**Background**

Server racks with blade chassis need several 16 A feeds, but usually have one three-phase supply and little free height. We want a basic, unmetered 1U rack power distribution unit that shares one 32 A feed among six loads. All connections face the aisle. We expect to sell 4,000 a year.

**Goals**

- Six IEC 60320 C19 outlets, 16 A at 230 V each, two to a line, 22 kVA in all.
- Separate overload protection for each outlet, holding 16 A in air of -5 to 45 °C. No fan.
- Reset from the front. A tripped control stands out at least 3 mm further and survives a 100 N push.
- Flat panel of at least 20 x 8 mm above the resets, for marks tying each to its outlet.
- Plugs pull out with 15 to 60 N.
- Manufacturing cost of €120 or less, lead included.

**Constraints**

- EIA-310 19 inch rack, 1U (44.45 mm): ears 482.6 mm over all, holes on 465.1 x 31.75 mm, under 450 mm wide behind the ears.
- At most 300 mm deep when mounted flush. The case can also be set back at least 70 mm.
- At most 6 kg with its lead. One technician fits and removes it from the aisle with a screwdriver.
- Input: 400 V, three lines, neutral and earth, on a lead of at least 2 m with an IEC 60309 32 A plug. The lead holds a 100 N pull; if torn out, earth parts last.
- Loads are power-factor corrected. No conductor warms by more than 30 K.
- In each outlet, live metal lies at least 5 mm behind the face, with at least 4 mm of surface path between poles.
- Our cord tray fixes to the front with four M4 screws on 309 x 22 mm.

---

**Currents and forces**

Three lines at 32 A and 230 V give 3 x 32 x 230 = 22 kVA, so two 16 A outlets fill one line. With corrected loads the neutral sees 32 A at worst, when one or two lines are full. The forces are modest: 60 N on a plug either way, 100 N on the lead and 100 N on a reset. Height is the hard limit. A C19 outlet standing upright, with its flange, takes nearly all of 1U.

**Hanging everything from the top**

I fold the top, front and sides as one shell, and the floor and rear wall as a base that slides in from behind on the shell's lips. Everything wired is fixed to the shell, so only one earth link crosses to the base. Putting the parts on the floor under a lid would work too, but the seam and screws would then face up, where things drop in a rack.

Both pieces are 1.2 mm DC01 steel. Their sheet comes to about 0.29 m², so 2 mm would add 0.29 x 0.8 x 7.85 = 1.8 kg and break the 6 kg limit. At 4,000 a year, and with the cost aim, I don't want press tools this large. A turret punch and a press brake make both, with one thickness and one inside radius, 0.6 mm. Powder coat follows, with threads and earth seats masked.

Ears folded from the front would save two pieces, but the case could then never be set back. I use separate brackets with six holes at 41 mm pitch for four screws a side. The two spare holes give 41 or 82 mm of setback. Fully set back, ears of 2 mm would come near their yield, so the brackets are 3 mm thick, with (3 / 2)² = 2.25 times the bending strength. The bracket is symmetric about its mid-height, so one piece serves both sides.

**Breakers that do not fit behind their buttons**

The outlets stand 59 mm apart in a pair, with two reset caps one above the other between them. The marking field pushes the caps down, to 26.8 and 7.5 mm above the underside.

I choose hydraulic-magnetic breakers. I estimate 60 °C inside the closed case on a 45 °C day, and there a thermal 16 A breaker is sure of only about 13 A. The magnetic kind keeps its trip current when hot. I plan on a body of 28 x 15 x 40 mm.

Fixing them straight to the panel fails twice. Between the snap barbs of two outlets there is 59 - 31.4 = 27.6 mm for a 28 mm body, and a 15 mm body centred at 7.5 mm would reach the underside of the case. So the breakers stand 80 mm back and 4 mm higher than their caps, two on a carrier, and a cranked rod joins each plunger to its cap. The lower body then clears the floor's liner by 1.1 mm.

The plunger throws the cap out by 4 mm. The rod's socket is loose on the plunger, so a slightly bent carrier does not jam the button. A light spring keeps the rod seated. With six active coils of 0.4 mm stainless wire its rate is about 0.13 N/mm, so it presses with 0.13 x 7.2 = 0.9 N at most. A 100 N push offset by 4 mm puts about 400 N·mm on the rod's I-section of 19.6 mm³, or 20 MPa. Direct compression adds 100 / 17.1 = 6 MPa, and plain PA6 would carry both. But with moist PA6 at 1,200 MPa the slender rod would bow at about π² x 1,200 x 29.7 / 62² = 92 N, until the cap met the panel. So I mould the rod in PA6-GF30 V0, which keeps about 5,000 MPa when moist.

The carrier is 2 mm galvanised steel, stamped and bent twice. It hangs from four blind standoffs.

**The outlet**

At 24,000 outlets a year I mould my own in PA6 V0. Flange, cup and boss are one piece, which snaps into the panel with two arms and needs no screws. A 60 N pull puts 30 N on each arm, and 30 / (16 x 1.2) = 1.6 MPa; the barb bears 1.2 mm outside the arm's middle, which adds about 9 MPa of bending. A cover carries the three contacts and is welded in from behind by ultrasound. The weld is about 84 mm round and 2 mm deep, so a 60 N push loads it with 0.4 MPa.

Each contact is one strip of brass, 0.8 mm thick, with two leaves for the blade and a 6.3 mm push-on tab. The tab's detent is a dimple in both faces. In one face only it would save section, but a terminal turned round could then work loose and overheat, or cost an outlet its earth. The two dimples leave 6.3 x 0.8 - 2 x 1.7 x 0.2 = 4.36 mm². Sixteen amps there is 3.7 A/mm², which in brass at 28% of copper's conductivity heats like 3.7 / √0.28 = 7.0 A/mm² in copper. Phosphor bronze, at about 15%, would compare with 9.6. The brass has to be spring hard, or the leaves take a set.

**Sharing out the current**

The lead ends in a bought four-pole terminal strip at the left, behind the gland. Each line splits there into two 3.3 mm² wires, which carry 16 / 3.3 = 4.8 A/mm². Neutral and earth each need six branches. More terminal strips would do it with twelve more clamps to tighten. Instead I stamp a copper rail, 18 x 0.8 mm, whose tabs are part of it. One shape serves both, the neutral rail on insulating posts 20 mm long under the earth rail. The neutral rail carries 32 / 14.4 = 2.2 A/mm², and 2.7 beside its post holes.

The earth core has its own stud nut and is left slack, so the other cores tighten first. Bought parts are the breakers, strip, posts, gland, lead with plug, terminals, clips and fasteners.

**Building it**

Studs, nuts and standoffs go into the shell before coating. Then come the gland body and its lock nut, while a socket still reaches it, and the outlets from the front, with their wires. Springs and rods go in from behind, and the caps are pressed on. The terminal strip follows on its pad, then each carrier with two breakers, brought up from below and forward into the rod sockets. The breakers' wires and the rails come next, then the lead, earth core first. The lined base slides in and takes ten screws, and the brackets go on last.

**Against the brief**

- Rack fit: met. Ears 482.6 mm, holes 465.1 x 31.75 mm, 443 mm wide behind the ears, 43.6 mm high.
- Depth and setback: met in size only, 254 mm (263 over a tripped reset) and 82 mm. Fully set back, the ears still need a load test, though at 3 mm they bear just under half the stress of 2 mm ears.
- Mass: met, 4.84 kg with the lead, and about 5.6 kg with the brackets and inner wires as well.
- Six outlets at 16 A and 22 kVA, a breaker for each and no fan: met in layout. The conductor sizes depend on the 30 K rise below.
- Holding 16 A from -5 to 45 °C: to be tested. The 60 °C inside is an estimate.
- 30 K rise: to be tested. The lead, at 32 / 6 = 5.3 A/mm², and the contact tabs are what I would watch. The 60 °C inside already takes 15 K, which leaves 15 K for the own heat of a conductor in there. The rise of the lead's cores and of the six branch wires bundled in the first clip must be worked out before release, and thicker wire fitted where it is over, with gland, clips and terminals to suit, as the present ones have no room for it.
- Tripped control: met, 4 mm further out.
- 100 N push: to be tested. The stresses are low, and the moist rod bows only at about π² x 5,000 x 29.7 / 62² = 381 N. The breaker's own stop is unproven.
- Marking field: met, 24.5 x 9 mm.
- Plug pull: to be tested. A rigidly rooted leaf would press with 17 N, but the contact's U yields too, and I expect about 8 N. Six leaves at a friction of 0.4 then give 6 x 8 x 0.4 = 19 N, near the lower limit.
- Live metal behind the face: met, 5.7 mm. Surface path between poles: met, at least 2 + 1.2 + 2 = 5.2 mm.
- Lead: plug and length met, IEC 60309 32 A and 2.4 m. The 100 N pull and earth parting last are to be tested.
- Cord tray: met, four tapped M4 holes on 309 x 22 mm.
- Service from the aisle: met. Four rack screws, and nothing connects at the rear.
- Cost: not costed, so €120 isn't shown. Bought parts, sheet work, mouldings, tooling and assembly have to be priced first. Punched sheet without large tools, snap-in outlets, and one shape each for both brackets and both rails serve it.

I accept some weak spots. The crank and rods add pieces that a taller case would not need. The unit cannot be swapped live: where the rack has one supply, as most do, its loads must be shut down first.

design.py (build123d, millimetres) builds the pieces and their assembly, and ends with product, the parts list, where each made piece names the folder of its shop programs. Its other words: bodies: what moves as one, the first standing still; joins: how the copies of a body hold; joints: a tree, each at 0 in the pose drawn; holds_by: the pair that keeps a setting, or hand, or load; stops: copies that meet at the end of a range; followers: pushed along until they touch; springs: their two ends; cables: drawn only; order: each copy with the way it comes from, and how far; show: about six seconds of the product at work; yearly: how many are made in a year; spec: the ratings, loads, sizes and flows of such a product; tools: tool points with their payload. Part 1 of 2:

FILE: design.py
"""1U three-phase rack PDU: 230/400 V, 32 A in, six C19 outlets of 16 A, each with its own breaker."""
from math import cos, radians, sin, tan

from build123d import *

# Case
W, D, H = 437, 254, 43.6
MID = H / 2
T, R = 1.2, 0.6  # sheet and inside bend radius
BEND = T + R
CORNER_GAP, REAR_GAP = 0.4, 0.8  # room for the bends to stray, and for the powder
LIP = 15  # return lips that carry the base
LIP_Y, RELIEF = 105, (1.8, 2.5)  # the side lips begin clear of the punch that folds the front
LIP_SCREW = 9  # from the outer face
LIP_HOLE, LIP_SINK = 3.9, 5.6  # for countersunk M3
COLLAR_H = 1.1  # tapped collars
FRONT_W, BASE_W = W - 2 * (T + CORNER_GAP), W - 2 * BEND - CORNER_GAP
M3_HOLE, CLINCH_HOLE, STUD_D = 3.4, 6.4, 5
STANDOFF_D, STANDOFF_L, STANDOFF_BORE = 5.4, 8, 4  # blind, with their heads flush in the top
HANG = H - STANDOFF_L  # what hangs from the top lies against this level
STUD_Y, BASE_STUD_X = 215, -100  # earth studs in the left wall and in the rear wall

# Front panel
ROW_X, PAIR_PITCH, OUTLET_PITCH = 43.5, 101.5, 59
PAIR_X = [ROW_X + i * PAIR_PITCH for i in (-1, 0, 1)]
OUTLET_X = [x + side * OUTLET_PITCH / 2 for x in PAIR_X for side in (-1, 1)]
BUTTON_Z = (26.8, 7.5)  # upper: left outlet of the pair; lower: right outlet
TRAY_SPAN, TRAY_Z = 309, (12, 34)
TRAY_HOLES = [(ROW_X + side * TRAY_SPAN / 2, z) for side in (-1, 1) for z in TRAY_Z]  # tapped M4 for a cord tray
BASE_SCREWS = ([(ROW_X + (i - 1.5) * PAIR_PITCH, LIP_SCREW) for i in range(4)]
               + [(side * (W / 2 - LIP_SCREW), y) for side in (-1, 1) for y in (120, 180, 240)])

# Cord, and its low gland M20 x 1.5: flange and ribbed cap nut outside, lock nut inside
GLAND_X, GLAND_NUT_D, GLAND_H, GLAND_FLANGE, GLAND_NUT_H, CORD_D = -195, 23.5, 8.5, 1.2, 7, 14
GLAND_D, GLAND_FLATS, GLAND_L, GLAND_PLAY, NUT_LIP = 20, 18.5, 8, 0.4, 1.5
SEAL_D, SEAL_L, SHEATH_L, SHEATH_T = 17.2, 6, 38, 1.3
GLAND_NECK = GLAND_H - NUT_LIP - 0.5

RACK_W, RACK_HOLES, RACK_PITCH, RACK_SLOT = 482.6, 465.1, 31.75, (11, 7.5)
EAR, EAR_SLOT = (RACK_W - W) / 2, (RACK_HOLES - W) / 2
BRACKET_L, BRACKET_T, BRACKET_R, BRACKET_CORNER = 240, 3, 2, 2
BRACKET_HOLE, BRACKET_SINK = 6.6, 9.4
BRACKET_FIRST, BRACKET_PITCH = 26, 41
BRACKET_Y = [BRACKET_FIRST + i * BRACKET_PITCH for i in range(6)]
SIDE_Y = BRACKET_Y[:4]  # the two spare holes let the case stand back from the ears

# Outlet: IEC 60320 C19, for the 29 x 21 recess and the 6 x 2 blades of a C20 plug
FLANGE, FLANGE_T, FLANGE_R = (34.5, 43), 2, 1.5
BOSS, BOSS_R, BOSS_L = (20.2, 28.2), 3.5, 22.5  # at its root
GROOVE, GROOVE_R, MOUTH = (27, 35), 5, 0.7
POLE_PITCH, EARTH_OFF, BLADE_SLOT = 13, 8, (2.8, 6.6)
POLES = {"L": Location((-EARTH_OFF / 2, -POLE_PITCH / 2), 180), "N": Location((-EARTH_OFF / 2, POLE_PITCH / 2), 180),
         "E": Location((EARTH_OFF / 2, 0))}  # +x of each pole points away from the middle
DRAFT = 0.5
WALL, END_WALL, FLOOR_T = 1.2, 1, 1.4
OUTLET_L = BOSS_L - FLANGE_T
CUTOUT, CUTOUT_R = (29.9, 37.5), 6.2
ARM_W, ARM_ROOT, ARM_TIP, SLIT, BARB, BARB_L = 16, 15, 1.6, 1.2, 1, 6  # snap arms
CHAMBER, CHAMBER_R, CHAMBER_OFF = (7.8, 11.8), 1.2, 0.5
CORING, CORING_Y, STOP_RIB, STOP_Y = (CHAMBER[0], 5), 9.6, (1.5, 3), 5
CONTACT_SEAT = 25  # behind the panel's face; the live leaves end over 5 behind the outlet's face

# Outlet cover: welded into the frame's skirt by an ultrasonic shear joint
SKIRT, SKIRT_R, REBATE, REBATE_R = (21, 29), 3.3, (17.8, 25.8), 1.7
COVER_T, SHEAR, LEAD_IN = 2, 0.3, 0.5  # depth of the weld, its interference across, and the pilot ahead of it
SPIGOT_H, SPIGOT_PLAY, SPIGOT_CORING = 2, 0.15, (3, 9)  # the spigots enter the chambers, so creepage between poles is over 5
GUIDE, GUIDE_H, GUIDE_Y = (3.9, 1.2), 6, 2  # two ribs inside each contact's U keep it under its slot
COVER_Y = CONTACT_SEAT + SPIGOT_H

# Contact, of spring-hard brass: two leaves on a U, one of which runs on as a 6.3 x 0.8 push-on tab of IEC 61210
TAB_W, TAB_T, TAB_L, TAB_GRIP, TAB_PINCH, TAB_CHAMFER = 6.3, 0.8, 12.5, 8, 0.08, 1
DETENT_D, DETENT_AT = 1.7, 4.5  # the rails' detents are holes, so far from the tab's tip
DIMPLE_AT, DIMPLE_DEPTH = 4, 0.2  # a coined detent leaves the contact's tab its section for 16 A; square and in both faces
CONTACT_R, CONTACT_U, SHOULDER, LEAF_FILLET = 1.6, 6.5, 2, 1
TAB_X = 2.4  # middle of each side of the U, from the blade
LEAF_ROOT, LEAF_L, LEAF_ANGLE, FLARE_L, FLARE_ANGLE = 8.5, 10, 8, 3, 25
TAB_SLOT = (1, 6.5)

# Neutral and earth rails: a tab behind each outlet; three tapped studs carry the earth rail, three insulating posts the neutral rail
RAIL_W, RAIL_R, RAIL_END, RAIL_TAB, RAIL_Y = 18, 2, 7, 9, 219
RAIL_TABS, RAIL_POSTS = [x - ROW_X for x in OUTLET_X], [x - ROW_X for x in PAIR_X]
RAIL_BOLT, M5_HOLE = RAIL_POSTS[0] - 17, 5.3
RAIL_STUD_D, RAIL_STUD_L, POST_FLATS, POST_L, POST_THREAD = 6, 8, 8, 20, 6

# Reset cap and rod: the lower button lies too near the floor for a breaker and its nut, so the breakers hang further in
CAP_D, CAP_PROUD, CAP_WALL = 12, 5, 1.3
CAP_GAP = 1.5  # the breaker latches before the cap can meet the panel
SLEEVE_D, SLEEVE_L, BUTTON_HOLE = 5.5, 7, 6
PEG_D, PEG_L, COLLAR_D, COLLAR_Y, CRUSH = 3, 8, 8, 10, 0.3  # CRUSH: interference at the peg's edges
STEM, RIB, CRANK, CRANK_L = 5, 1.4, 4, 8
CUP_D, CUP_Y, CUP_L, CUP_FLOOR = 8, 61, 9, 2
CUP_BORE, CUP_FLARE = 5.3, 3  # the rod swivels on the plunger, and finds its own line to the panel's hole
SPRING_D, SPRING_WIRE, SPRING_COILS, SPRING_FREE = 7, 0.4, 6, 12  # keeps the rod on the plunger with under 1 N
SPRING_L = COLLAR_Y - T

# Hydraulic-magnetic breakers, whose trip current is the same in a hot case, and their carrier
BREAKER, NECK_D, NECK_L, PLUNGER_D, STROKE, BREAKER_TABS = (28, 15, 40), 10, 9, 5, 4, 16
BREAKER_Y, NECK_HOLE, NECK_WASHER_T = 80, 10.2, 0.5
CARRIER_T, CARRIER_R = 2, 2
CARRIER_BEND = CARRIER_T + CARRIER_R
CARRIER_HOLES = [(side * half, y) for half, y in ((8.5, 55), (5.25, 127)) for side in (-1, 1)]  # behind a left outlet
CARRIER_Y, CARRIER_HALF, CARRIER_NARROW, WEB_Y = (50, 132), 15, 9.5, 53
WEB_X = CARRIER_HALF + CARRIER_BEND
SEAT_X, SEAT_Z = OUTLET_PITCH / 2 + 7.5, (4, 38.5)

# Terminal strip, 10 mm2, on an insulating pad under the top; its weld studs leave no mark outside
STRIP, STRIP_PITCH, STRIP_HOLE, STRIP_TUBE, STRIP_BORE, STRIP_CLAMPS = (51, 23, 20), 13, 4.1, 7.3, 5, 12
STRIP_AXIS, STRIP_BODY = 1.2 + STRIP_TUBE / 2, 2 + STRIP_TUBE
STRIP_POLES = [(1.5 - i) * STRIP_PITCH for i in range(4)]  # N, L1, L2, L3
STRIP_SCREWS = [(x, side * STRIP_CLAMPS / 2) for x in STRIP_POLES for side in (-1, 1)]
STRIP_X, STRIP_Y, STRIP_STUDS = -170, 128, [(-STRIP_PITCH, 0), (STRIP_PITCH, 0)]
PAD, PAD_T, PAD_HOLE = (64, 44), 1, 5

# Lugs, washers, wire clips and liner
LUG_T, LUG_L, LUG_BARREL, NEUTRAL_BARREL, PUSH_ON_L = 1, 13.7, 5.6, 6.8, 20
WASHER_T, FLAT_WASHER_T, NUT_H = 0.8, 0.5, 4.7
CLIP_X, LOOM_Y, LOOM_D, CLIP_FOOT = [x - PAIR_PITCH / 2 for x in PAIR_X], 168, 12, 2
LINER, LINER_T, LINER_R, LINER_Y = (400, 210), 0.5, 5, 130

# Input plug: IEC 60309, 32 A, 3P+N+E
PLUG_L, PLUG_COLLAR, PLUG_SHROUD, PLUG_DEPTH, PIN_CIRCLE, PIN_D, EARTH_PIN_D = 160, 72, 63.4, 46, 30.3, 6, 8
PLUG = Pos(-280, -330, PLUG_COLLAR / 2) * Rot(0, -90, 0)

STANDOFFS = [(x + dx, y) for x in OUTLET_X[::2] for dx, y in CARRIER_HOLES]
UP = (Align.CENTER, Align.CENTER, Align.MIN)
DOWN = (Align.CENTER, Align.CENTER, Align.MAX)


def folded(points, t, r):
    """Section of a bent sheet, from the corners of its middle line."""
    with BuildSketch() as section:
        with BuildLine():
            FilletPolyline(*points, radius=r + t / 2)
        trace(line_width=t)
    return section.sketch


def make_shell():
    side, top = W / 2 - T / 2, H - T / 2
    with BuildPart() as shell:
        with BuildSketch(Plane.XZ.offset(-D)):  # top and sides with their lips
            add(folded([(LIP - W / 2, T / 2), (-side, T / 2), (-side, top), (side, top), (side, T / 2), (W / 2 - LIP, T / 2)], T, R))
        extrude(amount=D - BEND)
        with Locations((0, LIP_Y)):
            Box(W, LIP_Y, RELIEF[1], align=(Align.CENTER, Align.MAX, Align.MIN), mode=Mode.SUBTRACT)
        with Locations((-side, 0), (side, 0)):  # ahead of their lips the sides run down to the floor, and on past the front
            Box(T, LIP_Y - RELIEF[0], H - BEND, align=(Align.CENTER, Align.MIN, Align.MIN))
        with BuildSketch(Plane.YZ):  # fold from top to front
            add(folded([(LIP, top), (T / 2, top), (T / 2, MID)], T, R))
        extrude(amount=W / 2 - BEND, both=True)
        with BuildSketch(Plane.YZ):  # front with its lip
            add(folded([(T / 2, H - BEND), (T / 2, T / 2), (LIP, T / 2)], T, R))
        extrude(amount=FRONT_W / 2, both=True)
        with BuildSketch(Plane.XZ):
            with Locations([(x, MID) for x in OUTLET_X]):
                RectangleRounded(*CUTOUT, CUTOUT_R)
            with Locations([(x, z) for x in PAIR_X for z in BUTTON_Z]):
                Circle(BUTTON_HOLE / 2)
        extrude(amount=-T, mode=Mode.SUBTRACT)
        with BuildSketch(Plane.XZ):  # two flats keep the gland from turning
            with Locations((GLAND_X, MID)):
                Circle((GLAND_D + GLAND_PLAY) / 2)
                Rectangle(GLAND_FLATS + GLAND_PLAY, H, mode=Mode.INTERSECT)
        extrude(amount=-T, mode=Mode.SUBTRACT)
        with Locations([Pos(x, T, z) * Rot(-90, 0, 0) for x, z in TRAY_HOLES]):
            Cylinder((4 + T) / 2, COLLAR_H, align=UP)
            Hole(4 / 2, 2 * T)
        with BuildSketch(Plane.YZ):
            with Locations([(y, MID) for y in SIDE_Y]):
                Circle(CLINCH_HOLE / 2)
        extrude(amount=W, both=True, mode=Mode.SUBTRACT)
        with BuildSketch(Plane.YZ.offset(-W / 2)):
            with Locations((STUD_Y, MID)):
                Circle(STUD_D / 2)
        extrude(amount=T, mode=Mode.SUBTRACT)
        with Locations([(x, y, H) for x, y in STANDOFFS]):
            Hole(STANDOFF_D / 2, T)
        with Locations([Pos(x, y) * Rot(180, 0, 0) for x, y in BASE_SCREWS]):
            CounterSinkHole(LIP_HOLE / 2, LIP_SINK / 2, T, 90)
    return shell.part


def make_base():
    """Floor and rear wall; it slides in on the shell's lips"""
    low, high = 1.5 * T, H - 1.5 * T - REAR_GAP
    with BuildPart() as base:
        with BuildSketch(Plane.YZ):
            add(folded([(BEND, low), (D - T / 2, low), (D - T / 2, high), (D - LIP, high)], T, R))
        extrude(amount=BASE_W / 2, both=True)
        with Locations([(x, y, 2 * T) for x, y in BASE_SCREWS]):
            Cylinder((3 + T) / 2, COLLAR_H, align=UP)
            Hole(3 / 2, 2 * T)
        with Locations(Pos(BASE_STUD_X, D, MID) * Rot(-90, 0, 0)):
            Hole(STUD_D / 2, T)
    return base.part


def make_bracket():
    """The leg lies against the case at x = 0; turned over, it serves the left side."""
    half = BRACKET_T / 2
    with BuildPart() as bracket:
        with BuildSketch():
            add(folded([(half, BRACKET_L), (half, half), (EAR, half)], BRACKET_T, BRACKET_R))
        extrude(amount=H / 2, both=True)
        fillet(bracket.edges().filter_by(Axis.Y).group_by(Axis.X)[-1] + bracket.edges().filter_by(Axis.X).group_by(Axis.Y)[-1], BRACKET_CORNER)
        with BuildSketch(Plane.XZ):
            with Locations((EAR_SLOT, -RACK_PITCH / 2), (EAR_SLOT, RACK_PITCH / 2)):
                SlotOverall(*RACK_SLOT)
        extrude(amount=-BRACKET_T, mode=Mode.SUBTRACT)
        with Locations([Pos(BRACKET_T, y) * Rot(0, 90, 0) for y in BRACKET_Y]):
            CounterSinkHole(BRACKET_HOLE / 2, BRACKET_SINK / 2, BRACKET_T, 90)
    return bracket.part


def make_carrier():
    """Hangs from four standoffs and holds the two breakers of one phase"""
    half, web_end = CARRIER_T / 2, BREAKER_Y - CARRIER_BEND
    with BuildPart() as carrier:
        with BuildSketch(Plane.XY.offset(HANG)):  # plate
            Polygon((-CARRIER_HALF, CARRIER_Y[0]), (CARRIER_HALF, CARRIER_Y[0]), (CARRIER_HALF, web_end), (CARRIER_NARROW, web_end),
                    (CARRIER_NARROW, CARRIER_Y[1]), (-CARRIER_HALF, CARRIER_Y[1]), align=None)
            with Locations(CARRIER_HOLES):
                Circle(M3_HOLE / 2, mode=Mode.SUBTRACT)
        extrude(amount=-CARRIER_T)
        with BuildSketch(Plane.XZ.offset(-web_end)):  # web
            add(folded([(0, HANG - half), (WEB_X - half, HANG - half), (WEB_X - half, SEAT_Z[0])], CARRIER_T, CARRIER_R))
            split(bisect_by=Plane.YZ.offset(CARRIER_HALF))
        extrude(amount=web_end - WEB_Y)
        with BuildSketch(Plane.XY.offset(SEAT_Z[0])):  # seat of the breakers
            add(folded([(WEB_X - half, WEB_Y), (WEB_X - half, BREAKER_Y - half), (SEAT_X, BREAKER_Y - half)], CARRIER_T, CARRIER_R))
        extrude(amount=HANG - CARRIER_BEND - SEAT_Z[0])
        with BuildSketch(Plane.XZ.offset(-BREAKER_Y)):
            with Locations((OUTLET_PITCH / 2, BUTTON_Z[0] + CRANK)):
                Rectangle(2 * SEAT_X - OUTLET_PITCH, 2 * (SEAT_Z[1] - BUTTON_Z[0] - CRANK))
        extrude(amount=CARRIER_T)
        with Locations([Pos(OUTLET_PITCH / 2, BREAKER_Y, z + CRANK) * Rot(90, 0, 0) for z in BUTTON_Z]):
            Hole(NECK_HOLE / 2, CARRIER_T)
    return carrier.part


def make_outlet_frame():
    """Flange, cup and boss in one moulding, loaded with its contacts from the rear; z = 0 is the panel's face."""
    side, rear = GROOVE[0] / 2 + WALL, COVER_Y + COVER_T + LEAD_IN
    with BuildPart() as frame:
        with BuildSketch():
            RectangleRounded(*FLANGE, FLANGE_R)
        extrude(amount=FLANGE_T, taper=2)
        with BuildSketch():
            RectangleRounded(2 * side, GROOVE[1] + 2 * END_WALL, GROOVE_R + WALL)
        extrude(amount=-OUTLET_L - FLOOR_T, taper=DRAFT)
        with BuildSketch(Plane.XY.offset(FLANGE_T)):
            RectangleRounded(*GROOVE, GROOVE_R)
        extrude(amount=-BOSS_L, taper=DRAFT, mode=Mode.SUBTRACT)
        chamfer(frame.faces().sort_by(Axis.Z)[-1].inner_wires()[0].edges(), MOUTH)
        with BuildSketch(Plane.XY.offset(-OUTLET_L)):  # boss
            RectangleRounded(*BOSS, BOSS_R)
        extrude(amount=BOSS_L, taper=DRAFT)
        fillet(frame.edges(Select.LAST).group_by(Axis.Z)[-1], 0.5)
        with BuildSketch(Plane.XY.offset(-OUTLET_L - FLOOR_T)):  # skirt
            RectangleRounded(*SKIRT, SKIRT_R)
        extrude(amount=OUTLET_L + FLOOR_T - rear, taper=DRAFT)
        with BuildSketch(Plane.XY.offset(-COVER_Y)):  # rebate into which the cover is welded
            RectangleRounded(*REBATE, REBATE_R)
        extrude(amount=-COVER_T, mode=Mode.SUBTRACT)
        with BuildSketch(Plane.XY.offset(-rear)):  # pilot that centres the cover before the weld
            RectangleRounded(*REBATE, REBATE_R)
            offset(amount=SHEAR)
        extrude(amount=LEAD_IN, mode=Mode.SUBTRACT)
        with BuildSketch(Plane.XY.offset(-COVER_Y)):  # chambers of the contacts, and corings that even the walls
            with Locations([pole * Pos(CHAMBER_OFF, 0) for pole in POLES.values()]):
                RectangleRounded(*CHAMBER, CHAMBER_R)
            with Locations([POLES["E"] * Pos(CHAMBER_OFF, y) for y in (-CORING_Y, CORING_Y)]):
                RectangleRounded(*CORING, 1.5)
        extrude(amount=COVER_Y, taper=DRAFT, mode=Mode.SUBTRACT)
        with BuildSketch():  # ribs that hold each contact down on the cover, by its U and its shoulder
            with Locations([pole * Pos(x, y) for pole in POLES.values() for x, y in ((0, -STOP_Y), (TAB_X, STOP_Y))]):
                Rectangle(*STOP_RIB)
        extrude(amount=CONTACT_U - CONTACT_SEAT, taper=DRAFT)
        with BuildSketch():
            with Locations(*POLES.values()):
                Rectangle(*BLADE_SLOT)
        extrude(amount=FLANGE_T, mode=Mode.SUBTRACT)
        with BuildSketch(Plane.YZ.offset(side - 2 * WALL), Plane.YZ.offset(-side - WALL)):  # slits round the snap arms
            Rectangle(ARM_W + 2 * SLIT, ARM_ROOT, align=(Align.CENTER, Align.MAX))
            with Locations((0, -ARM_TIP)):
                Rectangle(ARM_W, ARM_ROOT, align=(Align.CENTER, Align.MAX), mode=Mode.SUBTRACT)
        extrude(amount=3 * WALL, mode=Mode.SUBTRACT)
        with BuildSketch(Plane.XZ):  # barbs
            with Locations((side, -ARM_TIP)):
                Polygon((-WALL / 2, 0), (-WALL / 2, -BARB_L), (-0.1, -BARB_L), (BARB, -0.5), (BARB, 0), align=None)
            mirror(about=Plane.YZ)
        extrude(amount=ARM_W / 2, both=True)
    return frame.part


def make_outlet_cover():
    """Carries the three contacts, which stand on z = 0, and shuts the frame from behind"""
    with BuildPart() as cover:
        with BuildSketch(Plane.XY.offset(-SPIGOT_H)):
            RectangleRounded(*REBATE, REBATE_R)
            offset(amount=SHEAR / 2)
        extrude(amount=-COVER_T)
        with BuildSketch(Plane.XY.offset(-SPIGOT_H)):  # spigots
            with Locations([pole * Pos(CHAMBER_OFF, 0) for pole in POLES.values()]):
                RectangleRounded(*CHAMBER, CHAMBER_R)
            offset(amount=-SPIGOT_PLAY)
        extrude(amount=SPIGOT_H, taper=2)
        with BuildSketch():  # guides
            with Locations([pole * Pos(0, y) for pole in POLES.values() for y in (-GUIDE_Y, GUIDE_Y)]):
                Rectangle(*GUIDE)
        extrude(amount=GUIDE_H, taper=DRAFT)
        chamfer(cover.edges().filter_by(Axis.Y).group_by(Axis.Z)[-1], 0.5)
        with BuildSketch():  # slots for the tabs
            with Locations([pole * Pos(TAB_X, 0) for pole in POLES.values()]):
                Rectangle(*TAB_SLOT)
        extrude(amount=-SPIGOT_H - COVER_T, taper=-DRAFT, mode=Mode.SUBTRACT)
        with BuildSketch(Plane.XY.offset(-SPIGOT_H - COVER_T)):  # corings
            with Locations([pole * Pos(-CHAMBER_OFF, 0) for pole in POLES.values()]):
                RectangleRounded(*SPIGOT_CORING, 0.8)
        extrude(amount=SPIGOT_H + COVER_T - FLOOR_T, taper=2, mode=Mode.SUBTRACT)
    return cover.part


def make_contact():
    """z = 0 bears on the cover; the blade comes down the z axis and spreads the leaves."""
    throat = (TAB_X - LEAF_L * sin(radians(LEAF_ANGLE)), LEAF_ROOT + LEAF_L * cos(radians(LEAF_ANGLE)))
    tip = (throat[0] + FLARE_L * sin(radians(FLARE_ANGLE)), throat[1] + FLARE_L * cos(radians(FLARE_ANGLE)))
    spine = -TAB_W / 2 - CONTACT_R - TAB_T / 2
    with BuildPart() as contact:
        with BuildSketch(Plane.XZ):
            add(folded([(TAB_X, 0), (TAB_X, LEAF_ROOT), throat, tip], TAB_T, CONTACT_R))
            mirror(about=Plane.YZ)
        extrude(amount=TAB_W / 2, both=True)
        with BuildSketch():
            add(folded([(-TAB_X, 0), (-TAB_X, spine), (TAB_X, spine), (TAB_X, 0)], TAB_T, CONTACT_R))
        extrude(amount=CONTACT_U + LEAF_FILLET)
        with BuildSketch(Plane.YZ):  # the leaves' roots are rounded into the U, where their stress is highest
            with Locations((-TAB_W / 2, CONTACT_U)):
                RectangleRounded(TAB_W, LEAF_L, LEAF_FILLET, align=(Align.MAX, Align.MIN))
        extrude(amount=TAB_W, both=True, mode=Mode.SUBTRACT)
        with Locations((TAB_X, TAB_W / 2)):  # shoulder
            Box(TAB_T, SHOULDER, CONTACT_U, align=(Align.CENTER, Align.MIN, Align.MIN))
        with Locations((TAB_X, 0)):
            Box(TAB_T, TAB_W, TAB_L, align=DOWN)
        chamfer(contact.edges().filter_by(Axis.X).group_by(Axis.Z)[0], TAB_CHAMFER)
        with Locations([Pos(TAB_X + side * TAB_T / 2, 0, DIMPLE_AT - TAB_L) * Rot(0, side * 90, 0) for side in (-1, 1)]):  # dimples
            Box(DETENT_D, DETENT_D, DIMPLE_DEPTH, align=DOWN, mode=Mode.SUBTRACT)
    return contact.part

def make_rail():
    """Feeds one pole of all six outlets"""
    with BuildPart() as rail:
        with BuildSketch() as outline:
            RectangleRounded(2 * (RAIL_TABS[-1] + RAIL_END), RAIL_W, RAIL_R)
            with Locations([(x, -RAIL_W / 2) for x in RAIL_TABS]):
                Rectangle(TAB_W, RAIL_TAB, align=(Align.CENTER, Align.MAX))
            chamfer(outline.vertices().group_by(Axis.Y)[0], TAB_CHAMFER)
        extrude(amount=TAB_T / 2, both=True)
        with Locations([(x, DETENT_AT - RAIL_TAB - RAIL_W / 2) for x in RAIL_TABS]):
            Hole(DETENT_D / 2)
        with Locations([(x, 0) for x in RAIL_POSTS]):
            Hole(M3_HOLE / 2)
        with Locations((RAIL_BOLT, 0)):
            Hole(M5_HOLE / 2)
    return rail.part


def make_reset_cap():
    """z = 0 is the panel's face; the sleeve runs in the panel's hole."""
    with BuildPart() as cap:
        with BuildSketch(Plane.XY.offset(CAP_GAP)):
            Circle(CAP_D / 2)
        extrude(amount=CAP_PROUD - CAP_GAP, taper=1)
        fillet(cap.edges().sort_by(Axis.Z)[-1], 0.6)
        with BuildSketch(Plane.XY.offset(CAP_GAP)):
            Circle(CAP_D / 2 - CAP_WALL)
        extrude(amount=CAP_PROUD - CAP_GAP - CAP_WALL, taper=1, mode=Mode.SUBTRACT)
        with BuildSketch(Plane.XY.offset(CAP_PROUD - CAP_WALL)):
            Circle(SLEEVE_D / 2)
        extrude(amount=CAP_WALL - CAP_PROUD - SLEEVE_L, taper=DRAFT)
        with Locations((0, 0, CAP_PROUD - CAP_WALL)):
            Cylinder(PEG_D / 2, CAP_PROUD + SLEEVE_L, align=DOWN, mode=Mode.SUBTRACT)
    return cap.part


def make_reset_rod():
    """An I-beam, cranked from the cap's line up to the breaker's plunger; it lies along x"""
    end = CUP_Y + CUP_FLOOR
    with BuildPart() as rod:
        with BuildSketch():  # web
            Polygon((COLLAR_Y, STEM / 2), (COLLAR_Y, -STEM / 2), (end, -STEM / 2), (end, CRANK), (CUP_Y, CRANK + STEM / 2), (CUP_Y - CRANK_L, STEM / 2), align=None)
        extrude(amount=RIB / 2, both=True)
        with Locations([(COLLAR_Y, side * (STEM - RIB) / 2) for side in (-1, 1)]):  # flanges
            Box(end - COLLAR_Y, RIB, STEM, align=(Align.MIN, Align.CENTER, Align.CENTER))
        with BuildSketch(Plane.YZ.offset(COLLAR_Y)):  # collar, the seat of the spring
            Circle(COLLAR_D / 2)
        extrude(amount=RIB)
        with BuildSketch(Plane.YZ.offset(SLEEVE_L)):  # cross, on which the cap's sleeve bears
            Rectangle(STEM, RIB)
            Rectangle(RIB, STEM)
        extrude(amount=COLLAR_Y - SLEEVE_L)
        with BuildSketch(Plane.YZ.offset(COLLAR_Y)):  # square peg, whose edges bite into the cap's round bore like a knurl
            RegularPolygon((PEG_D + CRUSH) / 2, 4)
        extrude(amount=SLEEVE_L - PEG_L - COLLAR_Y)
        chamfer(rod.faces().sort_by(Axis.X)[0].edges(), 0.4)
        with Locations(Pos(CUP_Y, CRANK) * Rot(0, 90, 0)):
            Cylinder(CUP_D / 2, CUP_L, align=UP)
        with BuildSketch(Plane.YZ.offset(end)):  # flared socket, deeper than the cap can be pulled out
            with Locations((CRANK, 0)):
                Circle(CUP_BORE / 2)
        extrude(amount=CUP_L, taper=-CUP_FLARE, mode=Mode.SUBTRACT)
    return rod.part


def make_button_spring():
    with BuildPart() as spring:
        Cylinder(SPRING_D / 2, SPRING_L, align=UP)
        Hole(SPRING_D / 2 - SPRING_WIRE)
    return spring.part


def make_liner():
    with BuildPart() as liner:
        with BuildSketch():
            RectangleRounded(*LINER, LINER_R)
        extrude(amount=LINER_T)
    return liner.part


def make_pad():
    """Lengthens the creepage from the terminal strip to the top, and clears the flanges of its studs"""
    with BuildPart() as pad:
        with BuildSketch():
            RectangleRounded(*PAD, LINER_R)
            with Locations(STRIP_STUDS):
                Circle(PAD_HOLE / 2, mode=Mode.SUBTRACT)
        extrude(amount=PAD_T)
    return pad.part


# Bought parts
def make_breaker():
    with BuildPart() as breaker:
        Box(*BREAKER, align=DOWN)
        Cylinder(NECK_D / 2, NECK_L, align=UP)
        Cylinder(PLUNGER_D / 2 + 0.1, NECK_L, align=UP, mode=Mode.SUBTRACT)
        Cylinder(PLUNGER_D / 2 + 1.1, STROKE + 2, align=DOWN, mode=Mode.SUBTRACT)  # travel of the plunger's collar
        with Locations((-BREAKER_TABS / 2, 0, -BREAKER[2]), (BREAKER_TABS / 2, 0, -BREAKER[2])):
            Box(TAB_T, TAB_W, TAB_GRIP, align=DOWN)
    return breaker.part


def make_plunger():
    with BuildPart() as plunger:
        with Locations((0, 0, -STROKE)):
            Cylinder(PLUNGER_D / 2 + 1, 2, align=DOWN)
            Cylinder(PLUNGER_D / 2, STROKE + BREAKER_Y - CUP_Y - CUP_FLOOR, align=UP)
    return plunger.part


def make_nut(d, flats, height):
    with BuildPart() as nut:
        with BuildSketch():
            RegularPolygon(flats / 2, 6, major_radius=False)
            Circle(d / 2, mode=Mode.SUBTRACT)
        extrude(amount=height)
    return nut.part


def make_clinch_nut():
    with BuildPart() as nut:
        Cylinder(8.7 / 2, 2, align=UP)
        Cylinder(CLINCH_HOLE / 2, 0.9, align=DOWN)
        Hole(5 / 2)
    return nut.part


def make_standoff():
    with BuildPart() as standoff:
        Cylinder(STANDOFF_D / 2, STANDOFF_L, align=UP)
        Cylinder((STANDOFF_D + 0.09) / 2, T, align=UP)  # the head bites into the sheet
        with Locations((0, 0, STANDOFF_L)):
            Hole(3 / 2, STANDOFF_BORE)
    return standoff.part


def make_stud(length):
    with BuildPart() as stud:
        Cylinder(STUD_D / 2, length, align=UP)
        chamfer(stud.edges().sort_by(Axis.Z)[-1], 0.6)
    return stud.part


def make_weld_stud():
    with BuildPart() as stud:
        with BuildSketch(Plane.XZ):
            Polygon((0, 0), (2.25, 0), (2.25, 0.75), (2, 1), (1.33, 1), (1.33, 2), (1.5, 2), (1.5, 15.7), (1.2, 16), (0, 16), align=None)
        revolve(axis=Axis.Z)
    return stud.part


def make_rail_stud():
    with BuildPart() as stud:
        Cylinder(RAIL_STUD_D / 2, RAIL_STUD_L, align=UP)
        with Locations((0, 0, RAIL_STUD_L)):
            Hole(3 / 2, POST_THREAD)
    return stud.part


def make_rail_post():
    with BuildPart() as post:
        with BuildSketch():
            RegularPolygon(POST_FLATS / 2, 6, major_radius=False)
        extrude(amount=POST_L)
        Cylinder(3 / 2, POST_THREAD, align=DOWN)
        with Locations((0, 0, POST_L)):
            Hole(3 / 2, POST_THREAD)
    return post.part


def make_screw(d, length, head, height=0, sunk=0):
    """Cross-recessed screw with a pan head of that height, or an undercut flat head sunk so deep."""
    with BuildPart() as screw:
        Cylinder(d / 2, length, align=DOWN)
        chamfer(screw.edges().sort_by(Axis.Z)[0], 0.12 * d)
        if height:
            Cylinder(head / 2, height, align=UP)
            fillet(screw.edges().sort_by(Axis.Z)[-1], height / 2)
        else:
            Cone(head / 2 - sunk, head / 2, sunk, align=DOWN)
        with BuildSketch(Plane.XZ, Plane.YZ):
            Polygon((-0.48 * d, height), (0, height - 0.55 * d), (0.48 * d, height), align=None)
        extrude(amount=0.09 * d, both=True, mode=Mode.SUBTRACT)
    return screw.part


def make_washer(bore, d, t, teeth=0):
    with BuildPart() as washer:
        with BuildSketch():
            Circle(d / 2)
            Circle(bore / 2, mode=Mode.SUBTRACT)
            if teeth:
                with PolarLocations(d / 2, teeth):
                    Rectangle(2, 0.8, mode=Mode.SUBTRACT)
        extrude(amount=t)
    return washer.part


def make_ring_lug(barrel_d):
    with BuildPart() as lug:
        with BuildSketch():
            Circle(9.5 / 2)
            Rectangle(8, 4.8, align=(Align.MIN, Align.CENTER))
            Circle(M5_HOLE / 2, mode=Mode.SUBTRACT)
        extrude(amount=LUG_T)
        with BuildSketch(Plane.YZ.offset(LUG_L)):
            with Locations((0, barrel_d / 2)):
                Circle(barrel_d / 2)
                Circle(barrel_d / 2 - LUG_T, mode=Mode.SUBTRACT)
        extrude(amount=-6.2)
    return lug.part


def make_push_on():
    with BuildPart() as terminal:
        Box(3.6, 8.6, PUSH_ON_L / 2, align=DOWN)
        Cylinder(5.6 / 2, PUSH_ON_L, align=DOWN)
        Box(TAB_T - TAB_PINCH, TAB_W, TAB_GRIP, align=DOWN, mode=Mode.SUBTRACT)
    return terminal.part


def make_strip_housing():
    with BuildPart() as housing:
        Box(STRIP[0] - 2, STRIP_HOLE + 2.4, 2.5, align=UP)
        with Locations([(x, 0) for x in STRIP_POLES]):
            Box(STRIP_PITCH - 1, STRIP[1], STRIP_BODY, align=UP)
        with Locations(STRIP_SCREWS):
            Cylinder(4.25, STRIP[2], align=UP)
        with GridLocations(STRIP_PITCH, 1, 3, 1):
            Hole(STRIP_HOLE / 2)
        with Locations([Pos(x, 0, STRIP_AXIS) * Rot(90, 0, 0) for x in STRIP_POLES]):
            Hole(STRIP_TUBE / 2 + 0.03)
        with Locations([(x, y, STRIP[2]) for x, y in STRIP_SCREWS]):
            CounterBoreHole(2.5, 3.45, STRIP[2] - STRIP_AXIS - STRIP_TUBE / 2, STRIP[2] - STRIP_AXIS)
    return housing.part


def make_strip_tubes():
    with BuildPart() as tubes:
        with Locations([Pos(x, 0, STRIP_AXIS) * Rot(90, 0, 0) for x in STRIP_POLES]):
            Cylinder(STRIP_TUBE / 2, STRIP[1] - 4)
            Hole(STRIP_BORE / 2)
        with Locations([(x, y, STRIP_AXIS) for x, y in STRIP_SCREWS]):
            Cylinder(2.03, STRIP_TUBE, align=UP, mode=Mode.SUBTRACT)
    return tubes.part


def make_strip_screws():
    top = STRIP[2] - 1.5
    with BuildPart() as screws:
        with Locations([(x, y, top) for x, y in STRIP_SCREWS]):
            Cylinder(2, top - STRIP_AXIS - STRIP_BORE / 2, align=DOWN)
            Cylinder(3.2, 2.8, align=DOWN)
            Box(7, 0.8, 1.8, mode=Mode.SUBTRACT)
    return screws.part


def make_wire_clip():
    with BuildPart() as clip:
        Box(20, 20, CLIP_FOOT, align=UP)
        with Locations(Pos(0, 0, CLIP_FOOT + LOOM_D / 2) * Rot(0, 90, 0)):
            Cylinder(LOOM_D / 2 + 1.2, 8)
            Hole(LOOM_D / 2)
    return clip.part


def make_gland():
    """z = 0 is the panel's face: flange and neck stand outside, and the entry thread has two flats."""
    with BuildPart() as gland:
        with BuildSketch():
            Circle(GLAND_D / 2)
            Rectangle(GLAND_FLATS, GLAND_D, mode=Mode.INTERSECT)
        extrude(amount=-GLAND_L)
        Cylinder(GLAND_NUT_D / 2, GLAND_FLANGE, align=UP)
        Cylinder(GLAND_D / 2, GLAND_NECK, align=UP)
        with Locations((0, 0, GLAND_H - NUT_LIP)):
            CounterBoreHole((CORD_D + 1) / 2, SEAL_D / 2, SEAL_L)
    return gland.part


def make_gland_seal():
    """As the cap nut's lip squeezes it into the sheath."""
    with BuildPart() as seal:
        Cylinder(SEAL_D / 2, SEAL_L, align=DOWN)
        Hole(CORD_D / 2 - 0.3)
    return seal.part


def make_gland_nut():
    """The cap nut, which is tightened from outside; z = 0 is its front."""
    with BuildPart() as nut:
        with BuildSketch():
            Circle(GLAND_NUT_D / 2)
            with PolarLocations(GLAND_NUT_D / 2 - 0.6, 6, 10):
                Circle(1.6)
        extrude(amount=-GLAND_NUT_H)
        chamfer(nut.edges().group_by(Axis.Z)[-1], 0.5)
        with Locations(Pos(0, 0, -GLAND_NUT_H) * Rot(180, 0, 0)):
            CounterBoreHole((CORD_D + 1) / 2, GLAND_D / 2, GLAND_NUT_H - NUT_LIP)
    return nut.part


def make_sheath():
    """The end of the cord's jacket, where the gland grips it."""
    with BuildPart() as sheath:
        Cylinder(CORD_D / 2, SHEATH_L, align=DOWN)
        Hole(CORD_D / 2 - SHEATH_T)
    return sheath.part


def make_plug():
    """The cord enters at z = 0."""
    floor = PLUG_L - PLUG_DEPTH
    with BuildPart() as plug:
        with BuildSketch(Plane.XZ):
            Polygon((0, 0), (15, 0), (17, 22), (28, 45), (31, floor - 10), (PLUG_COLLAR / 2, floor - 8), (PLUG_COLLAR / 2, floor), (PLUG_SHROUD / 2, floor),
                    (PLUG_SHROUD / 2, PLUG_L), (PLUG_SHROUD / 2 - 3, PLUG_L), (PLUG_SHROUD / 2 - 3, floor), (0, floor), align=None)
        revolve(axis=Axis.Z)
        with Locations((PLUG_SHROUD / 2 + 0.5, 0, floor)):  # key, at the earth pin: 6 h
            Box(4, 6, PLUG_DEPTH, align=UP)
    return plug.part


def make_plug_pins():
    with BuildPart() as pins:
        with PolarLocations(PIN_CIRCLE / 2, 5):
            Cylinder(PIN_D / 2, PLUG_DEPTH - 4, align=UP)
        with Locations((PIN_CIRCLE / 2, 0)):
            Cylinder(EARTH_PIN_D / 2, PLUG_DEPTH - 1, align=UP)
        fillet([face.edge() for face in pins.faces().filter_by(Plane.XY) if face.center().Z > 1], 1.5)
    return pins.part


# Places
def front(x, z, y=0):
    """On the front panel or parallel to it, with +z toward the user."""
    return Pos(x, y, z) * Rot(90, 0, 0)


def wall(side, y, out=0):
    """On the left (-1) or right (1) wall, with +z outward."""
    return Pos(side * (W / 2 + out), y, MID) * Rot(0, side * 90, 0)


OVER = Rot(180, 0, 0)
COVERS = [front(x, MID, CONTACT_SEAT) for x in OUTLET_X]
BUTTONS = [(x, z) for x in PAIR_X for z in BUTTON_Z]
BREAKERS = [front(x, z + CRANK, BREAKER_Y) for x, z in BUTTONS]
TABS = {name: [cover * pole * Pos(TAB_X, 0, TAB_GRIP - TAB_L) for cover in COVERS] for name, pole in POLES.items()}
LOAD_TABS = [b * Pos((-1, 1)[i % 2] * BREAKER_TABS / 2, 0, -BREAKER[2]) for i, b in enumerate(BREAKERS)]
LINE_TABS = [b * Pos((1, -1)[i % 2] * BREAKER_TABS / 2, 0, -BREAKER[2]) for i, b in enumerate(BREAKERS)]
RAIL_STUDS = [Pos(x, RAIL_Y, H - T) * OVER for x in PAIR_X]
POSTS = [stud * Pos(0, 0, RAIL_STUD_L + TAB_T) for stud in RAIL_STUDS]
EARTH_RAIL = Pos(ROW_X, RAIL_Y, H - T - RAIL_STUD_L - TAB_T / 2)
RAILS = {"N": EARTH_RAIL * Pos(0, 0, -POST_L - TAB_T), "E": EARTH_RAIL}
FEED_TABS = {name: [rail * Pos(x, TAB_GRIP - RAIL_TAB - RAIL_W / 2) * Rot(-90, 0, 90) for x in RAIL_TABS] for name, rail in RAILS.items()}
RAIL_LUGS = [rail * Pos(RAIL_BOLT, 0, TAB_T / 2) * Rot(0, 0, 180) for rail in RAILS.values()]
PUSH_ONS = TABS["L"] + TABS["N"] + TABS["E"] + LOAD_TABS + LINE_TABS + FEED_TABS["N"] + FEED_TABS["E"]
PAD_SEAT = Pos(STRIP_X, STRIP_Y, H - T) * OVER
STRIP_SEAT = PAD_SEAT * Pos(0, 0, PAD_T)
STUDS = [Pos(T - W / 2, STUD_Y, MID) * Rot(0, 90, 0), front(BASE_STUD_X, MID, D - T)]
UPPER_LUG = 2 * WASHER_T + LUG_T + NUT_H  # the cord's earth has a nut of its own, under the lugs to rail and base
EARTH_LUGS = [STUDS[stud] * Pos(0, 0, level) * Rot(0, 0, angle)
              for stud, level, angle in ((0, WASHER_T, -90), (0, UPPER_LUG, -90), (0, UPPER_LUG + LUG_T, 90), (1, WASHER_T, 0))]
NUT_SEATS = [EARTH_LUGS[i] * Pos(0, 0, LUG_T) for i in (0, 2, 3)]

# Wiring: cores and earth links of 6 mm2, neutral link of 10 mm2, branch wires of 3.3 mm2 (12 AWG), with ferrules at the strip
CORE_D, LINK_D, BRANCH_D = 4.2, 6, 3.8
AFT, FORE, LEFT, RIGHT, ABOVE, BELOW = (0, 1, 0), (0, -1, 0), (-1, 0, 0), (1, 0, 0), (0, 0, 1), (0, 0, -1)
JACKET_END = (GLAND_X, SHEATH_L - GLAND_H, MID)
CORES = ("#1f5fbf plastic", "#6b3d1e plastic", "black plastic", "grey plastic")  # N, L1, L2, L3
EARTH_CORE = "#7fb52a plastic"
LOAD_LOOPS = [((-14, 15, -14), (-1, 0, -0.8), (0, 75, -6)), ((14, 16, -3), RIGHT, (12, 75, -6))]  # from the upper and the lower breaker back to its outlet


def cable(d, finish, *stations):
    return {"d": d, "finish": finish, "through": [["case", list(point), list(way)] for point, way in stations]}


def crimp(place):
    return (place * Pos(0, 0, -PUSH_ON_L)).position


def barrel(place, d=LUG_BARREL):
    return (place * Pos(LUG_L, 0, d / 2)).position


def clamp(pole, side):
    """Two stations of a wire at the strip's front (-1) or rear (1): under the clamp screw, and clear of the mouth."""
    return [((STRIP_X + STRIP_POLES[pole], STRIP_Y + side * y, H - T - PAD_T - STRIP_AXIS), AFT) for y in (STRIP_CLAMPS / 4, STRIP[1] / 2 + 5)][::side]


def loom(clips, angle):
    """Stations of a wire in the first clips, at an angle round the loom's middle."""
    off = (LOOM_D - BRANCH_D) / 2
    return [((x, LOOM_Y + off * cos(radians(angle)), H - T - CLIP_FOOT - LOOM_D / 2 + off * sin(radians(angle))), RIGHT) for x in CLIP_X[:clips]]


CABLES = [
    cable(CORD_D, "black plastic", (PLUG.position, RIGHT), ((-170, -330, 10), RIGHT), ((-119, -226, 8), (-0.42, 1, 0)), ((-179, -79, 15), (-0.38, 1, 0.08)),
          ((GLAND_X, -GLAND_H, MID), AFT), (JACKET_END, AFT)),
    *[cable(CORE_D, colour, (JACKET_END, AFT), *clamp(i, -1)) for i, colour in enumerate(CORES)],
    cable(CORE_D, EARTH_CORE, (JACKET_END, AFT), ((-160, 75, 9), AFT), ((-207, 125, 12), AFT), (barrel(EARTH_LUGS[0]), AFT)),  # slack, so that it parts last
    cable(CORE_D, EARTH_CORE, (barrel(EARTH_LUGS[1]), FORE), ((-190, 184, MID), RIGHT), ((-130, RAIL_Y, 35), RIGHT), (barrel(RAIL_LUGS[1]), RIGHT)),
    cable(CORE_D, EARTH_CORE, (barrel(EARTH_LUGS[2]), AFT), ((-190, D - 12, MID), RIGHT), ((-140, D - 16, 7), RIGHT), ((0, D - 14, 7), RIGHT), ((14, D - 12, 21), ABOVE),
          ((0, D - 10, 35), LEFT), (barrel(EARTH_LUGS[3]), LEFT)),  # long enough for the base to be drawn right out
    cable(LINK_D, CORES[0], *clamp(0, 1), ((-148, 180, 20), AFT), ((-115, RAIL_Y, 17), RIGHT), (barrel(RAIL_LUGS[0], NEUTRAL_BARREL), RIGHT)),
    *[cable(BRANCH_D, CORES[1 + i // 2], *clamp(1 + i // 2, 1), *loom(1 + i // 2, angle), (crimp(tab) + (0, 4, 0), FORE), (crimp(tab), FORE))
      for i, (tab, angle) in enumerate(zip(LINE_TABS, (150, 210, 90, 270, 30, 330)))],
    *[cable(BRANCH_D, CORES[1 + i // 2], (crimp(load), AFT), (crimp(load) + turn, way), (crimp(outlet) + run, FORE), (crimp(outlet), FORE))
      for i, (load, outlet, (turn, way, run)) in enumerate(zip(LOAD_TABS, TABS["L"], LOAD_LOOPS * 3))],
    *[cable(BRANCH_D, colour, (crimp(outlet), AFT), *[((crimp(outlet).X, y, z), AFT) for y in (BREAKER_Y, LOOM_Y - 2)], (crimp(feed), AFT))  # under carrier and loom
      for pole, colour, z in (("N", CORES[0], 20), ("E", EARTH_CORE, 26)) for outlet, feed in zip(TABS[pole], FEED_TABS[pole])],
]


def copies(name, last, first=1, step=1):
    return [f"{name}-{n}" for n in range(first, last + 1, step)]


def put(names, way=None, travel=20):
    return {"put": names, "from": way, "travel": travel} if way else {"put": names}


def slide(name, body, at):
    return {"name": name, "type": "slide", "on": "case", "moves": body, "at": at, "axis": FORE, "range": [0, STROKE]}


def made(folder, material, finish):
    return {"folder": folder, "material": material, "finish": finish}


def thread(male, d, pitch, start, end):
    return {"male": male, "d": d, "pitch": pitch, "from": start, "to": end}


def threaded(name, finish, male, d, pitch, start, end, **more):
    return {"bought": name, "finish": finish, "threads": [thread(male, d, pitch, (0, 0, start), (0, 0, end))], **more}


def strip_threads(male, length):
    start = STRIP_AXIS + STRIP_BORE / 2
    return [thread(male, 4, 0.7, (x, y, start), (x, y, start + length)) for x, y in STRIP_SCREWS]


POWDER, NYLON = "#2e2f31 paint", "#3b3c40 plastic"
BREAKER_NAME = "hydraulic-magnetic circuit breaker 16 A 250 V, single pole, medium delay, to 85 C, push to reset, 6.3 tabs"
GLAND_NAME = "cable gland M20 x 1.5, low profile, with flats, seal and lock nut, cable 10 to 15 mm, nylon"
STRIP_NAME = "terminal strip, 4 poles, 10 mm2, 450 V, 57 A, nylon V0"
PLUG_NAME = "mains plug IEC 60309 32 A 400 V 3P+N+E, on 2.4 m of PVC cord 5 x 6 mm2"
PAN_SCREW = threaded("pan head screw M3x5, cross recess, with locking patch", "zinc steel", True, 3, 0.5, 0, -5, material="zinc steel")
SIX = range(1, 7)

if __name__ == "__main__":
    bracket, carrier, rail, rod, cap = make_bracket(), make_carrier(), make_rail(), make_reset_rod(), make_reset_cap()
    frame, cover, contact, spring = make_outlet_frame(), make_outlet_cover(), make_contact(), make_button_spring()
    breaker, plunger, push_on, lug = make_breaker(), make_plunger(), make_push_on(), make_ring_lug(LUG_BARREL)
    standoff, weld_stud, clinch_nut, clip = make_standoff(), make_weld_stud(), make_clinch_nut(), make_wire_clip()
    neck_nut, nut, strip_nut = make_nut(NECK_D, 12, 2), make_nut(5, 8, NUT_H), make_nut(3, 5.5, 4)
    washer, neck_washer = make_washer(M5_HOLE, 10, WASHER_T, teeth=10), make_washer(NECK_HOLE, 15, NECK_WASHER_T, teeth=12)
    flat_washer, rail_stud, post = make_washer(3.2, 7, FLAT_WASHER_T), make_rail_stud(), make_rail_post()
    base_screw, bracket_screw = make_screw(3, 4, LIP_SINK, sunk=1), make_screw(5, 8, BRACKET_SINK, sunk=1.8)
    pan_screw, lug_screw = make_screw(3, 5, 5.6, 2.4), make_screw(5, 8, 9.5, 3.7)
    assembly = Compound(children=[
        Location() * make_shell(),  # Shell-1

        Location() * make_base(),  # Base-1
        Pos(0, LINER_Y, 2 * T) * make_liner(),  # Liner-1
        Pos(-W / 2, 0, MID) * Rot(0, 180, 0) * bracket,  # Rack bracket-1
        Pos(W / 2, 0, MID) * bracket,  # Rack bracket-2
        *[front(x, MID) * frame for x in OUTLET_X],  # Outlet frame
        *[place * cover for place in COVERS],  # Outlet cover
        *[place * p * contact for place in COVERS for p in POLES.values()],  # Contact
        RAILS["N"] * rail,  # Neutral rail-1
        RAILS["E"] * rail,  # Earth rail-1
        *[place * rail_stud for place in RAIL_STUDS],  # Rail stud
        *[place * post for place in POSTS],  # Rail post
        *[place * Pos(0, 0, POST_L + TAB_T) * pan_screw for place in POSTS],  # Post screw
        *[Pos(x, 0) * carrier for x in OUTLET_X[::2]],  # Carrier
        *[place * breaker for place in BREAKERS],  # Breaker
        *[place * plunger for place in BREAKERS],  # Breaker plunger
        *[place * Pos(0, 0, CARRIER_T) * neck_washer for place in BREAKERS],  # Breaker washer
        *[place * Pos(0, 0, CARRIER_T + NECK_WASHER_T) * neck_nut for place in BREAKERS],  # Breaker nut
        *[front(x, z) * Rot(0, 90, 0) * rod for x, z in BUTTONS],  # Reset rod
        *[front(x, z) * cap for x, z in BUTTONS],  # Reset cap
        *[front(x, z, COLLAR_Y) * spring for x, z in BUTTONS],  # Button spring
        PAD_SEAT * make_pad(),  # Insulating pad-1
        STRIP_SEAT * make_strip_housing(),  # Terminal strip-1
        STRIP_SEAT * make_strip_tubes(),  # Terminal tubes-1
        STRIP_SEAT * make_strip_screws(),  # Terminal screws-1
        *[PAD_SEAT * Pos(x, y) * weld_stud for x, y in STRIP_STUDS],  # Weld stud
        *[STRIP_SEAT * Pos(x, y, STRIP_BODY) * flat_washer for x, y in STRIP_STUDS],  # Strip washer
        *[STRIP_SEAT * Pos(x, y, STRIP_BODY + FLAT_WASHER_T) * strip_nut for x, y in STRIP_STUDS],  # Strip nut
        *[Pos(x, LOOM_Y, H - T) * OVER * clip for x in CLIP_X],  # Wire clip
        *[place * push_on for place in PUSH_ONS],  # Push-on terminal
        RAIL_LUGS[0] * make_ring_lug(NEUTRAL_BARREL),  # Neutral lug-1
        *[place * lug for place in EARTH_LUGS + RAIL_LUGS[1:]],  # Ring lug
        front(GLAND_X, MID) * make_gland(),  # Cable gland-1
        front(GLAND_X, MID, T) * OVER * make_nut(GLAND_D, 26, 5),  # Gland lock nut-1
        front(GLAND_X, MID, NUT_LIP - GLAND_H) * make_gland_seal(),  # Gland seal-1
        front(GLAND_X, MID, -GLAND_H) * make_gland_nut(),  # Gland nut-1
        front(GLAND_X, MID, -GLAND_H) * make_sheath(),  # Cord sheath-1
        PLUG * make_plug(),  # Input plug-1
        PLUG * Pos(0, 0, PLUG_L - PLUG_DEPTH) * make_plug_pins(),  # Plug pins-1
        STUDS[0] * Pos(0, 0, -T) * make_stud(18),  # Earth stud-1
        STUDS[1] * Pos(0, 0, -T) * make_stud(10),  # Base stud-1
        *[place * Pos(0, 0, WASHER_T) * nut for place in NUT_SEATS],  # Earth nut
        *[place * washer for place in STUDS + NUT_SEATS],  # Toothed washer
        *[place * Pos(0, 0, LUG_T) * washer for place in RAIL_LUGS],  # Toothed washer
        *[place * Pos(0, 0, -TAB_T) * OVER * lug_screw for place in RAIL_LUGS],  # Lug screw
        *[place * Pos(0, 0, LUG_T + WASHER_T) * nut for place in RAIL_LUGS],  # Rail nut
        *[wall(side, y, -T) * OVER * clinch_nut for side in (-1, 1) for y in SIDE_Y],  # Side nut
        *[Pos(x, y, H) * OVER * standoff for x, y in STANDOFFS],  # Standoff
        *[Pos(x, y, HANG - CARRIER_T) * OVER * pan_screw for x, y in STANDOFFS],  # Carrier screw
        *[Pos(x, y) * OVER * base_screw for x, y in BASE_SCREWS],  # Base screw
        *[wall(side, y, BRACKET_T) * bracket_screw for side in (-1, 1) for y in SIDE_Y],  # Bracket screw
    ])

product = {
    "name": "1U three-phase rack PDU, six C19 outlets",
    "yearly": 4000,
    "pieces": {
        "Shell": made("shell", "steel DC01", POWDER),
        "Base": made("base", "steel DC01", POWDER) | {"threads": [thread(False, 3, 0.5, (x, y, T), (x, y, 2 * T + COLLAR_H)) for x, y in BASE_SCREWS]},
        "Rack bracket": made("bracket", "steel DC01", POWDER),
        "Carrier": made("carrier", "galvanised steel DX51D", "zinc steel"),
        "Outlet frame": made("outlet_frame", "PA6 V0", NYLON),
        "Outlet cover": made("outlet_cover", "PA6 V0", NYLON),
        "Contact": made("contact", "brass C260", "tin"),
        "Neutral rail": made("rail", "copper", "tin"),
        "Earth rail": made("rail", "copper", "tin"),
        "Reset cap": made("reset_cap", "PA6 V0", NYLON),
        "Reset rod": made("reset_rod", "PA6-GF30 V0", NYLON),
        "Button spring": made("button_spring", "stainless steel 304", "stainless steel"),
        "Liner": made("liner", "PC V0", "white plastic"),
        "Insulating pad": made("pad", "PC V0", "white plastic"),
        "Breaker": threaded(BREAKER_NAME, "black plastic", True, NECK_D, 0.75, 0, NECK_L, material="PBT-GF30 V0", grams=30),
        "Breaker plunger": {"bought": BREAKER_NAME, "material": "pa6", "finish": "white plastic", "grams": 1},
        "Breaker nut": threaded("thin panel nut M10x0.75, hexagon 12, 2 thick, brass", "brass", False, NECK_D, 0.75, 0, 2),
        "Breaker washer": {"bought": "thin toothed lock washer M10, 10.2 x 15 x 0.5", "material": "zinc steel", "finish": "zinc steel"},
        "Terminal strip": {"bought": STRIP_NAME, "material": "PA6 V0", "finish": "white plastic", "grams": 12.3},
        "Terminal tubes": {"bought": STRIP_NAME, "material": "brass", "finish": "brass", "grams": 14.3, "threads": strip_threads(False, 0.62)},
        "Terminal screws": {"bought": STRIP_NAME, "material": "zinc steel", "finish": "zinc steel", "grams": 6, "threads": strip_threads(True, 8.35)},
        "Weld stud": threaded("weld stud M3 x 16, ISO 13918 PT, steel 4.8, copper plated", "copper plated steel", True, 3, 0.5, 2, 16, material="mild steel S235"),
        "Rail stud": threaded("tapped weld stud M3, 6 x 8, ISO 13918 IT, steel 4.8, copper plated", "copper plated steel", False, 3, 0.5,
                              RAIL_STUD_L, RAIL_STUD_L - POST_THREAD, material="mild steel S235"),
        "Rail post": {"bought": "insulating post M3 x 20, male-female, 8 across flats, nylon V0 with brass threads, 750 V", "material": "PA6 V0", "finish": "white plastic", "grams": 2.5,
                      "threads": [thread(True, 3, 0.5, (0, 0, 0), (0, 0, -POST_THREAD)), thread(False, 3, 0.5, (0, 0, POST_L), (0, 0, POST_L - POST_THREAD))]},
        "Post screw": PAN_SCREW,
        "Strip washer": {"bought": "ISO7089 M3"},
        "Strip nut": {"bought": "ISO10511 M3"},
        "Wire clip": {"bought": "self-adhesive cable clip 20 x 20, for a bundle of 12, nylon V0", "material": "PA6 V0", "finish": "white plastic"},
        "Push-on terminal": {"bought": "insulated push-on crimp terminal 6.3 x 0.8 with detent, 12 AWG, 24 A", "material": "brass", "finish": "yellow plastic", "grams": 1},  # brass in a nylon sleeve
        "Neutral lug": {"bought": "crimp ring terminal M5, bare, 10 mm2", "material": "copper, tinned", "finish": "tin", "grams": 2},
        "Ring lug": {"bought": "crimp ring terminal M5, bare, 4-6 mm2", "material": "copper, tinned", "finish": "tin", "grams": 1.4},
        "Cable gland": {"bought": GLAND_NAME, "material": "pa6", "finish": "black plastic", "grams": 3,
                        "threads": [thread(True, GLAND_D, 1.5, (0, 0, start), (0, 0, end)) for start, end in ((0, -GLAND_L), (GLAND_FLANGE, GLAND_NECK))]},
        "Gland lock nut": threaded(GLAND_NAME, "black plastic", False, GLAND_D, 1.5, 0, 5, material="pa6", grams=2),
        "Gland seal": {"bought": GLAND_NAME, "material": "rubber", "finish": "black rubber", "grams": 1},
        "Gland nut": threaded(GLAND_NAME, "black plastic", False, GLAND_D, 1.5, -GLAND_NUT_H, -NUT_LIP, material="pa6", grams=2),
        "Cord sheath": {"bought": "sheath of the PVC cord 5 x 6 mm2, 14 across", "material": "PVC", "finish": "black plastic"},
        "Input plug": {"bought": PLUG_NAME, "material": "pa6", "finish": "red plastic", "grams": 1260},  # the cord's mass is counted here
        "Plug pins": {"bought": PLUG_NAME, "material": "brass", "finish": "brass", "grams": 60},
        "Earth stud": {"bought": "STUD M5x18"},
        "Base stud": {"bought": "STUD M5x10"},
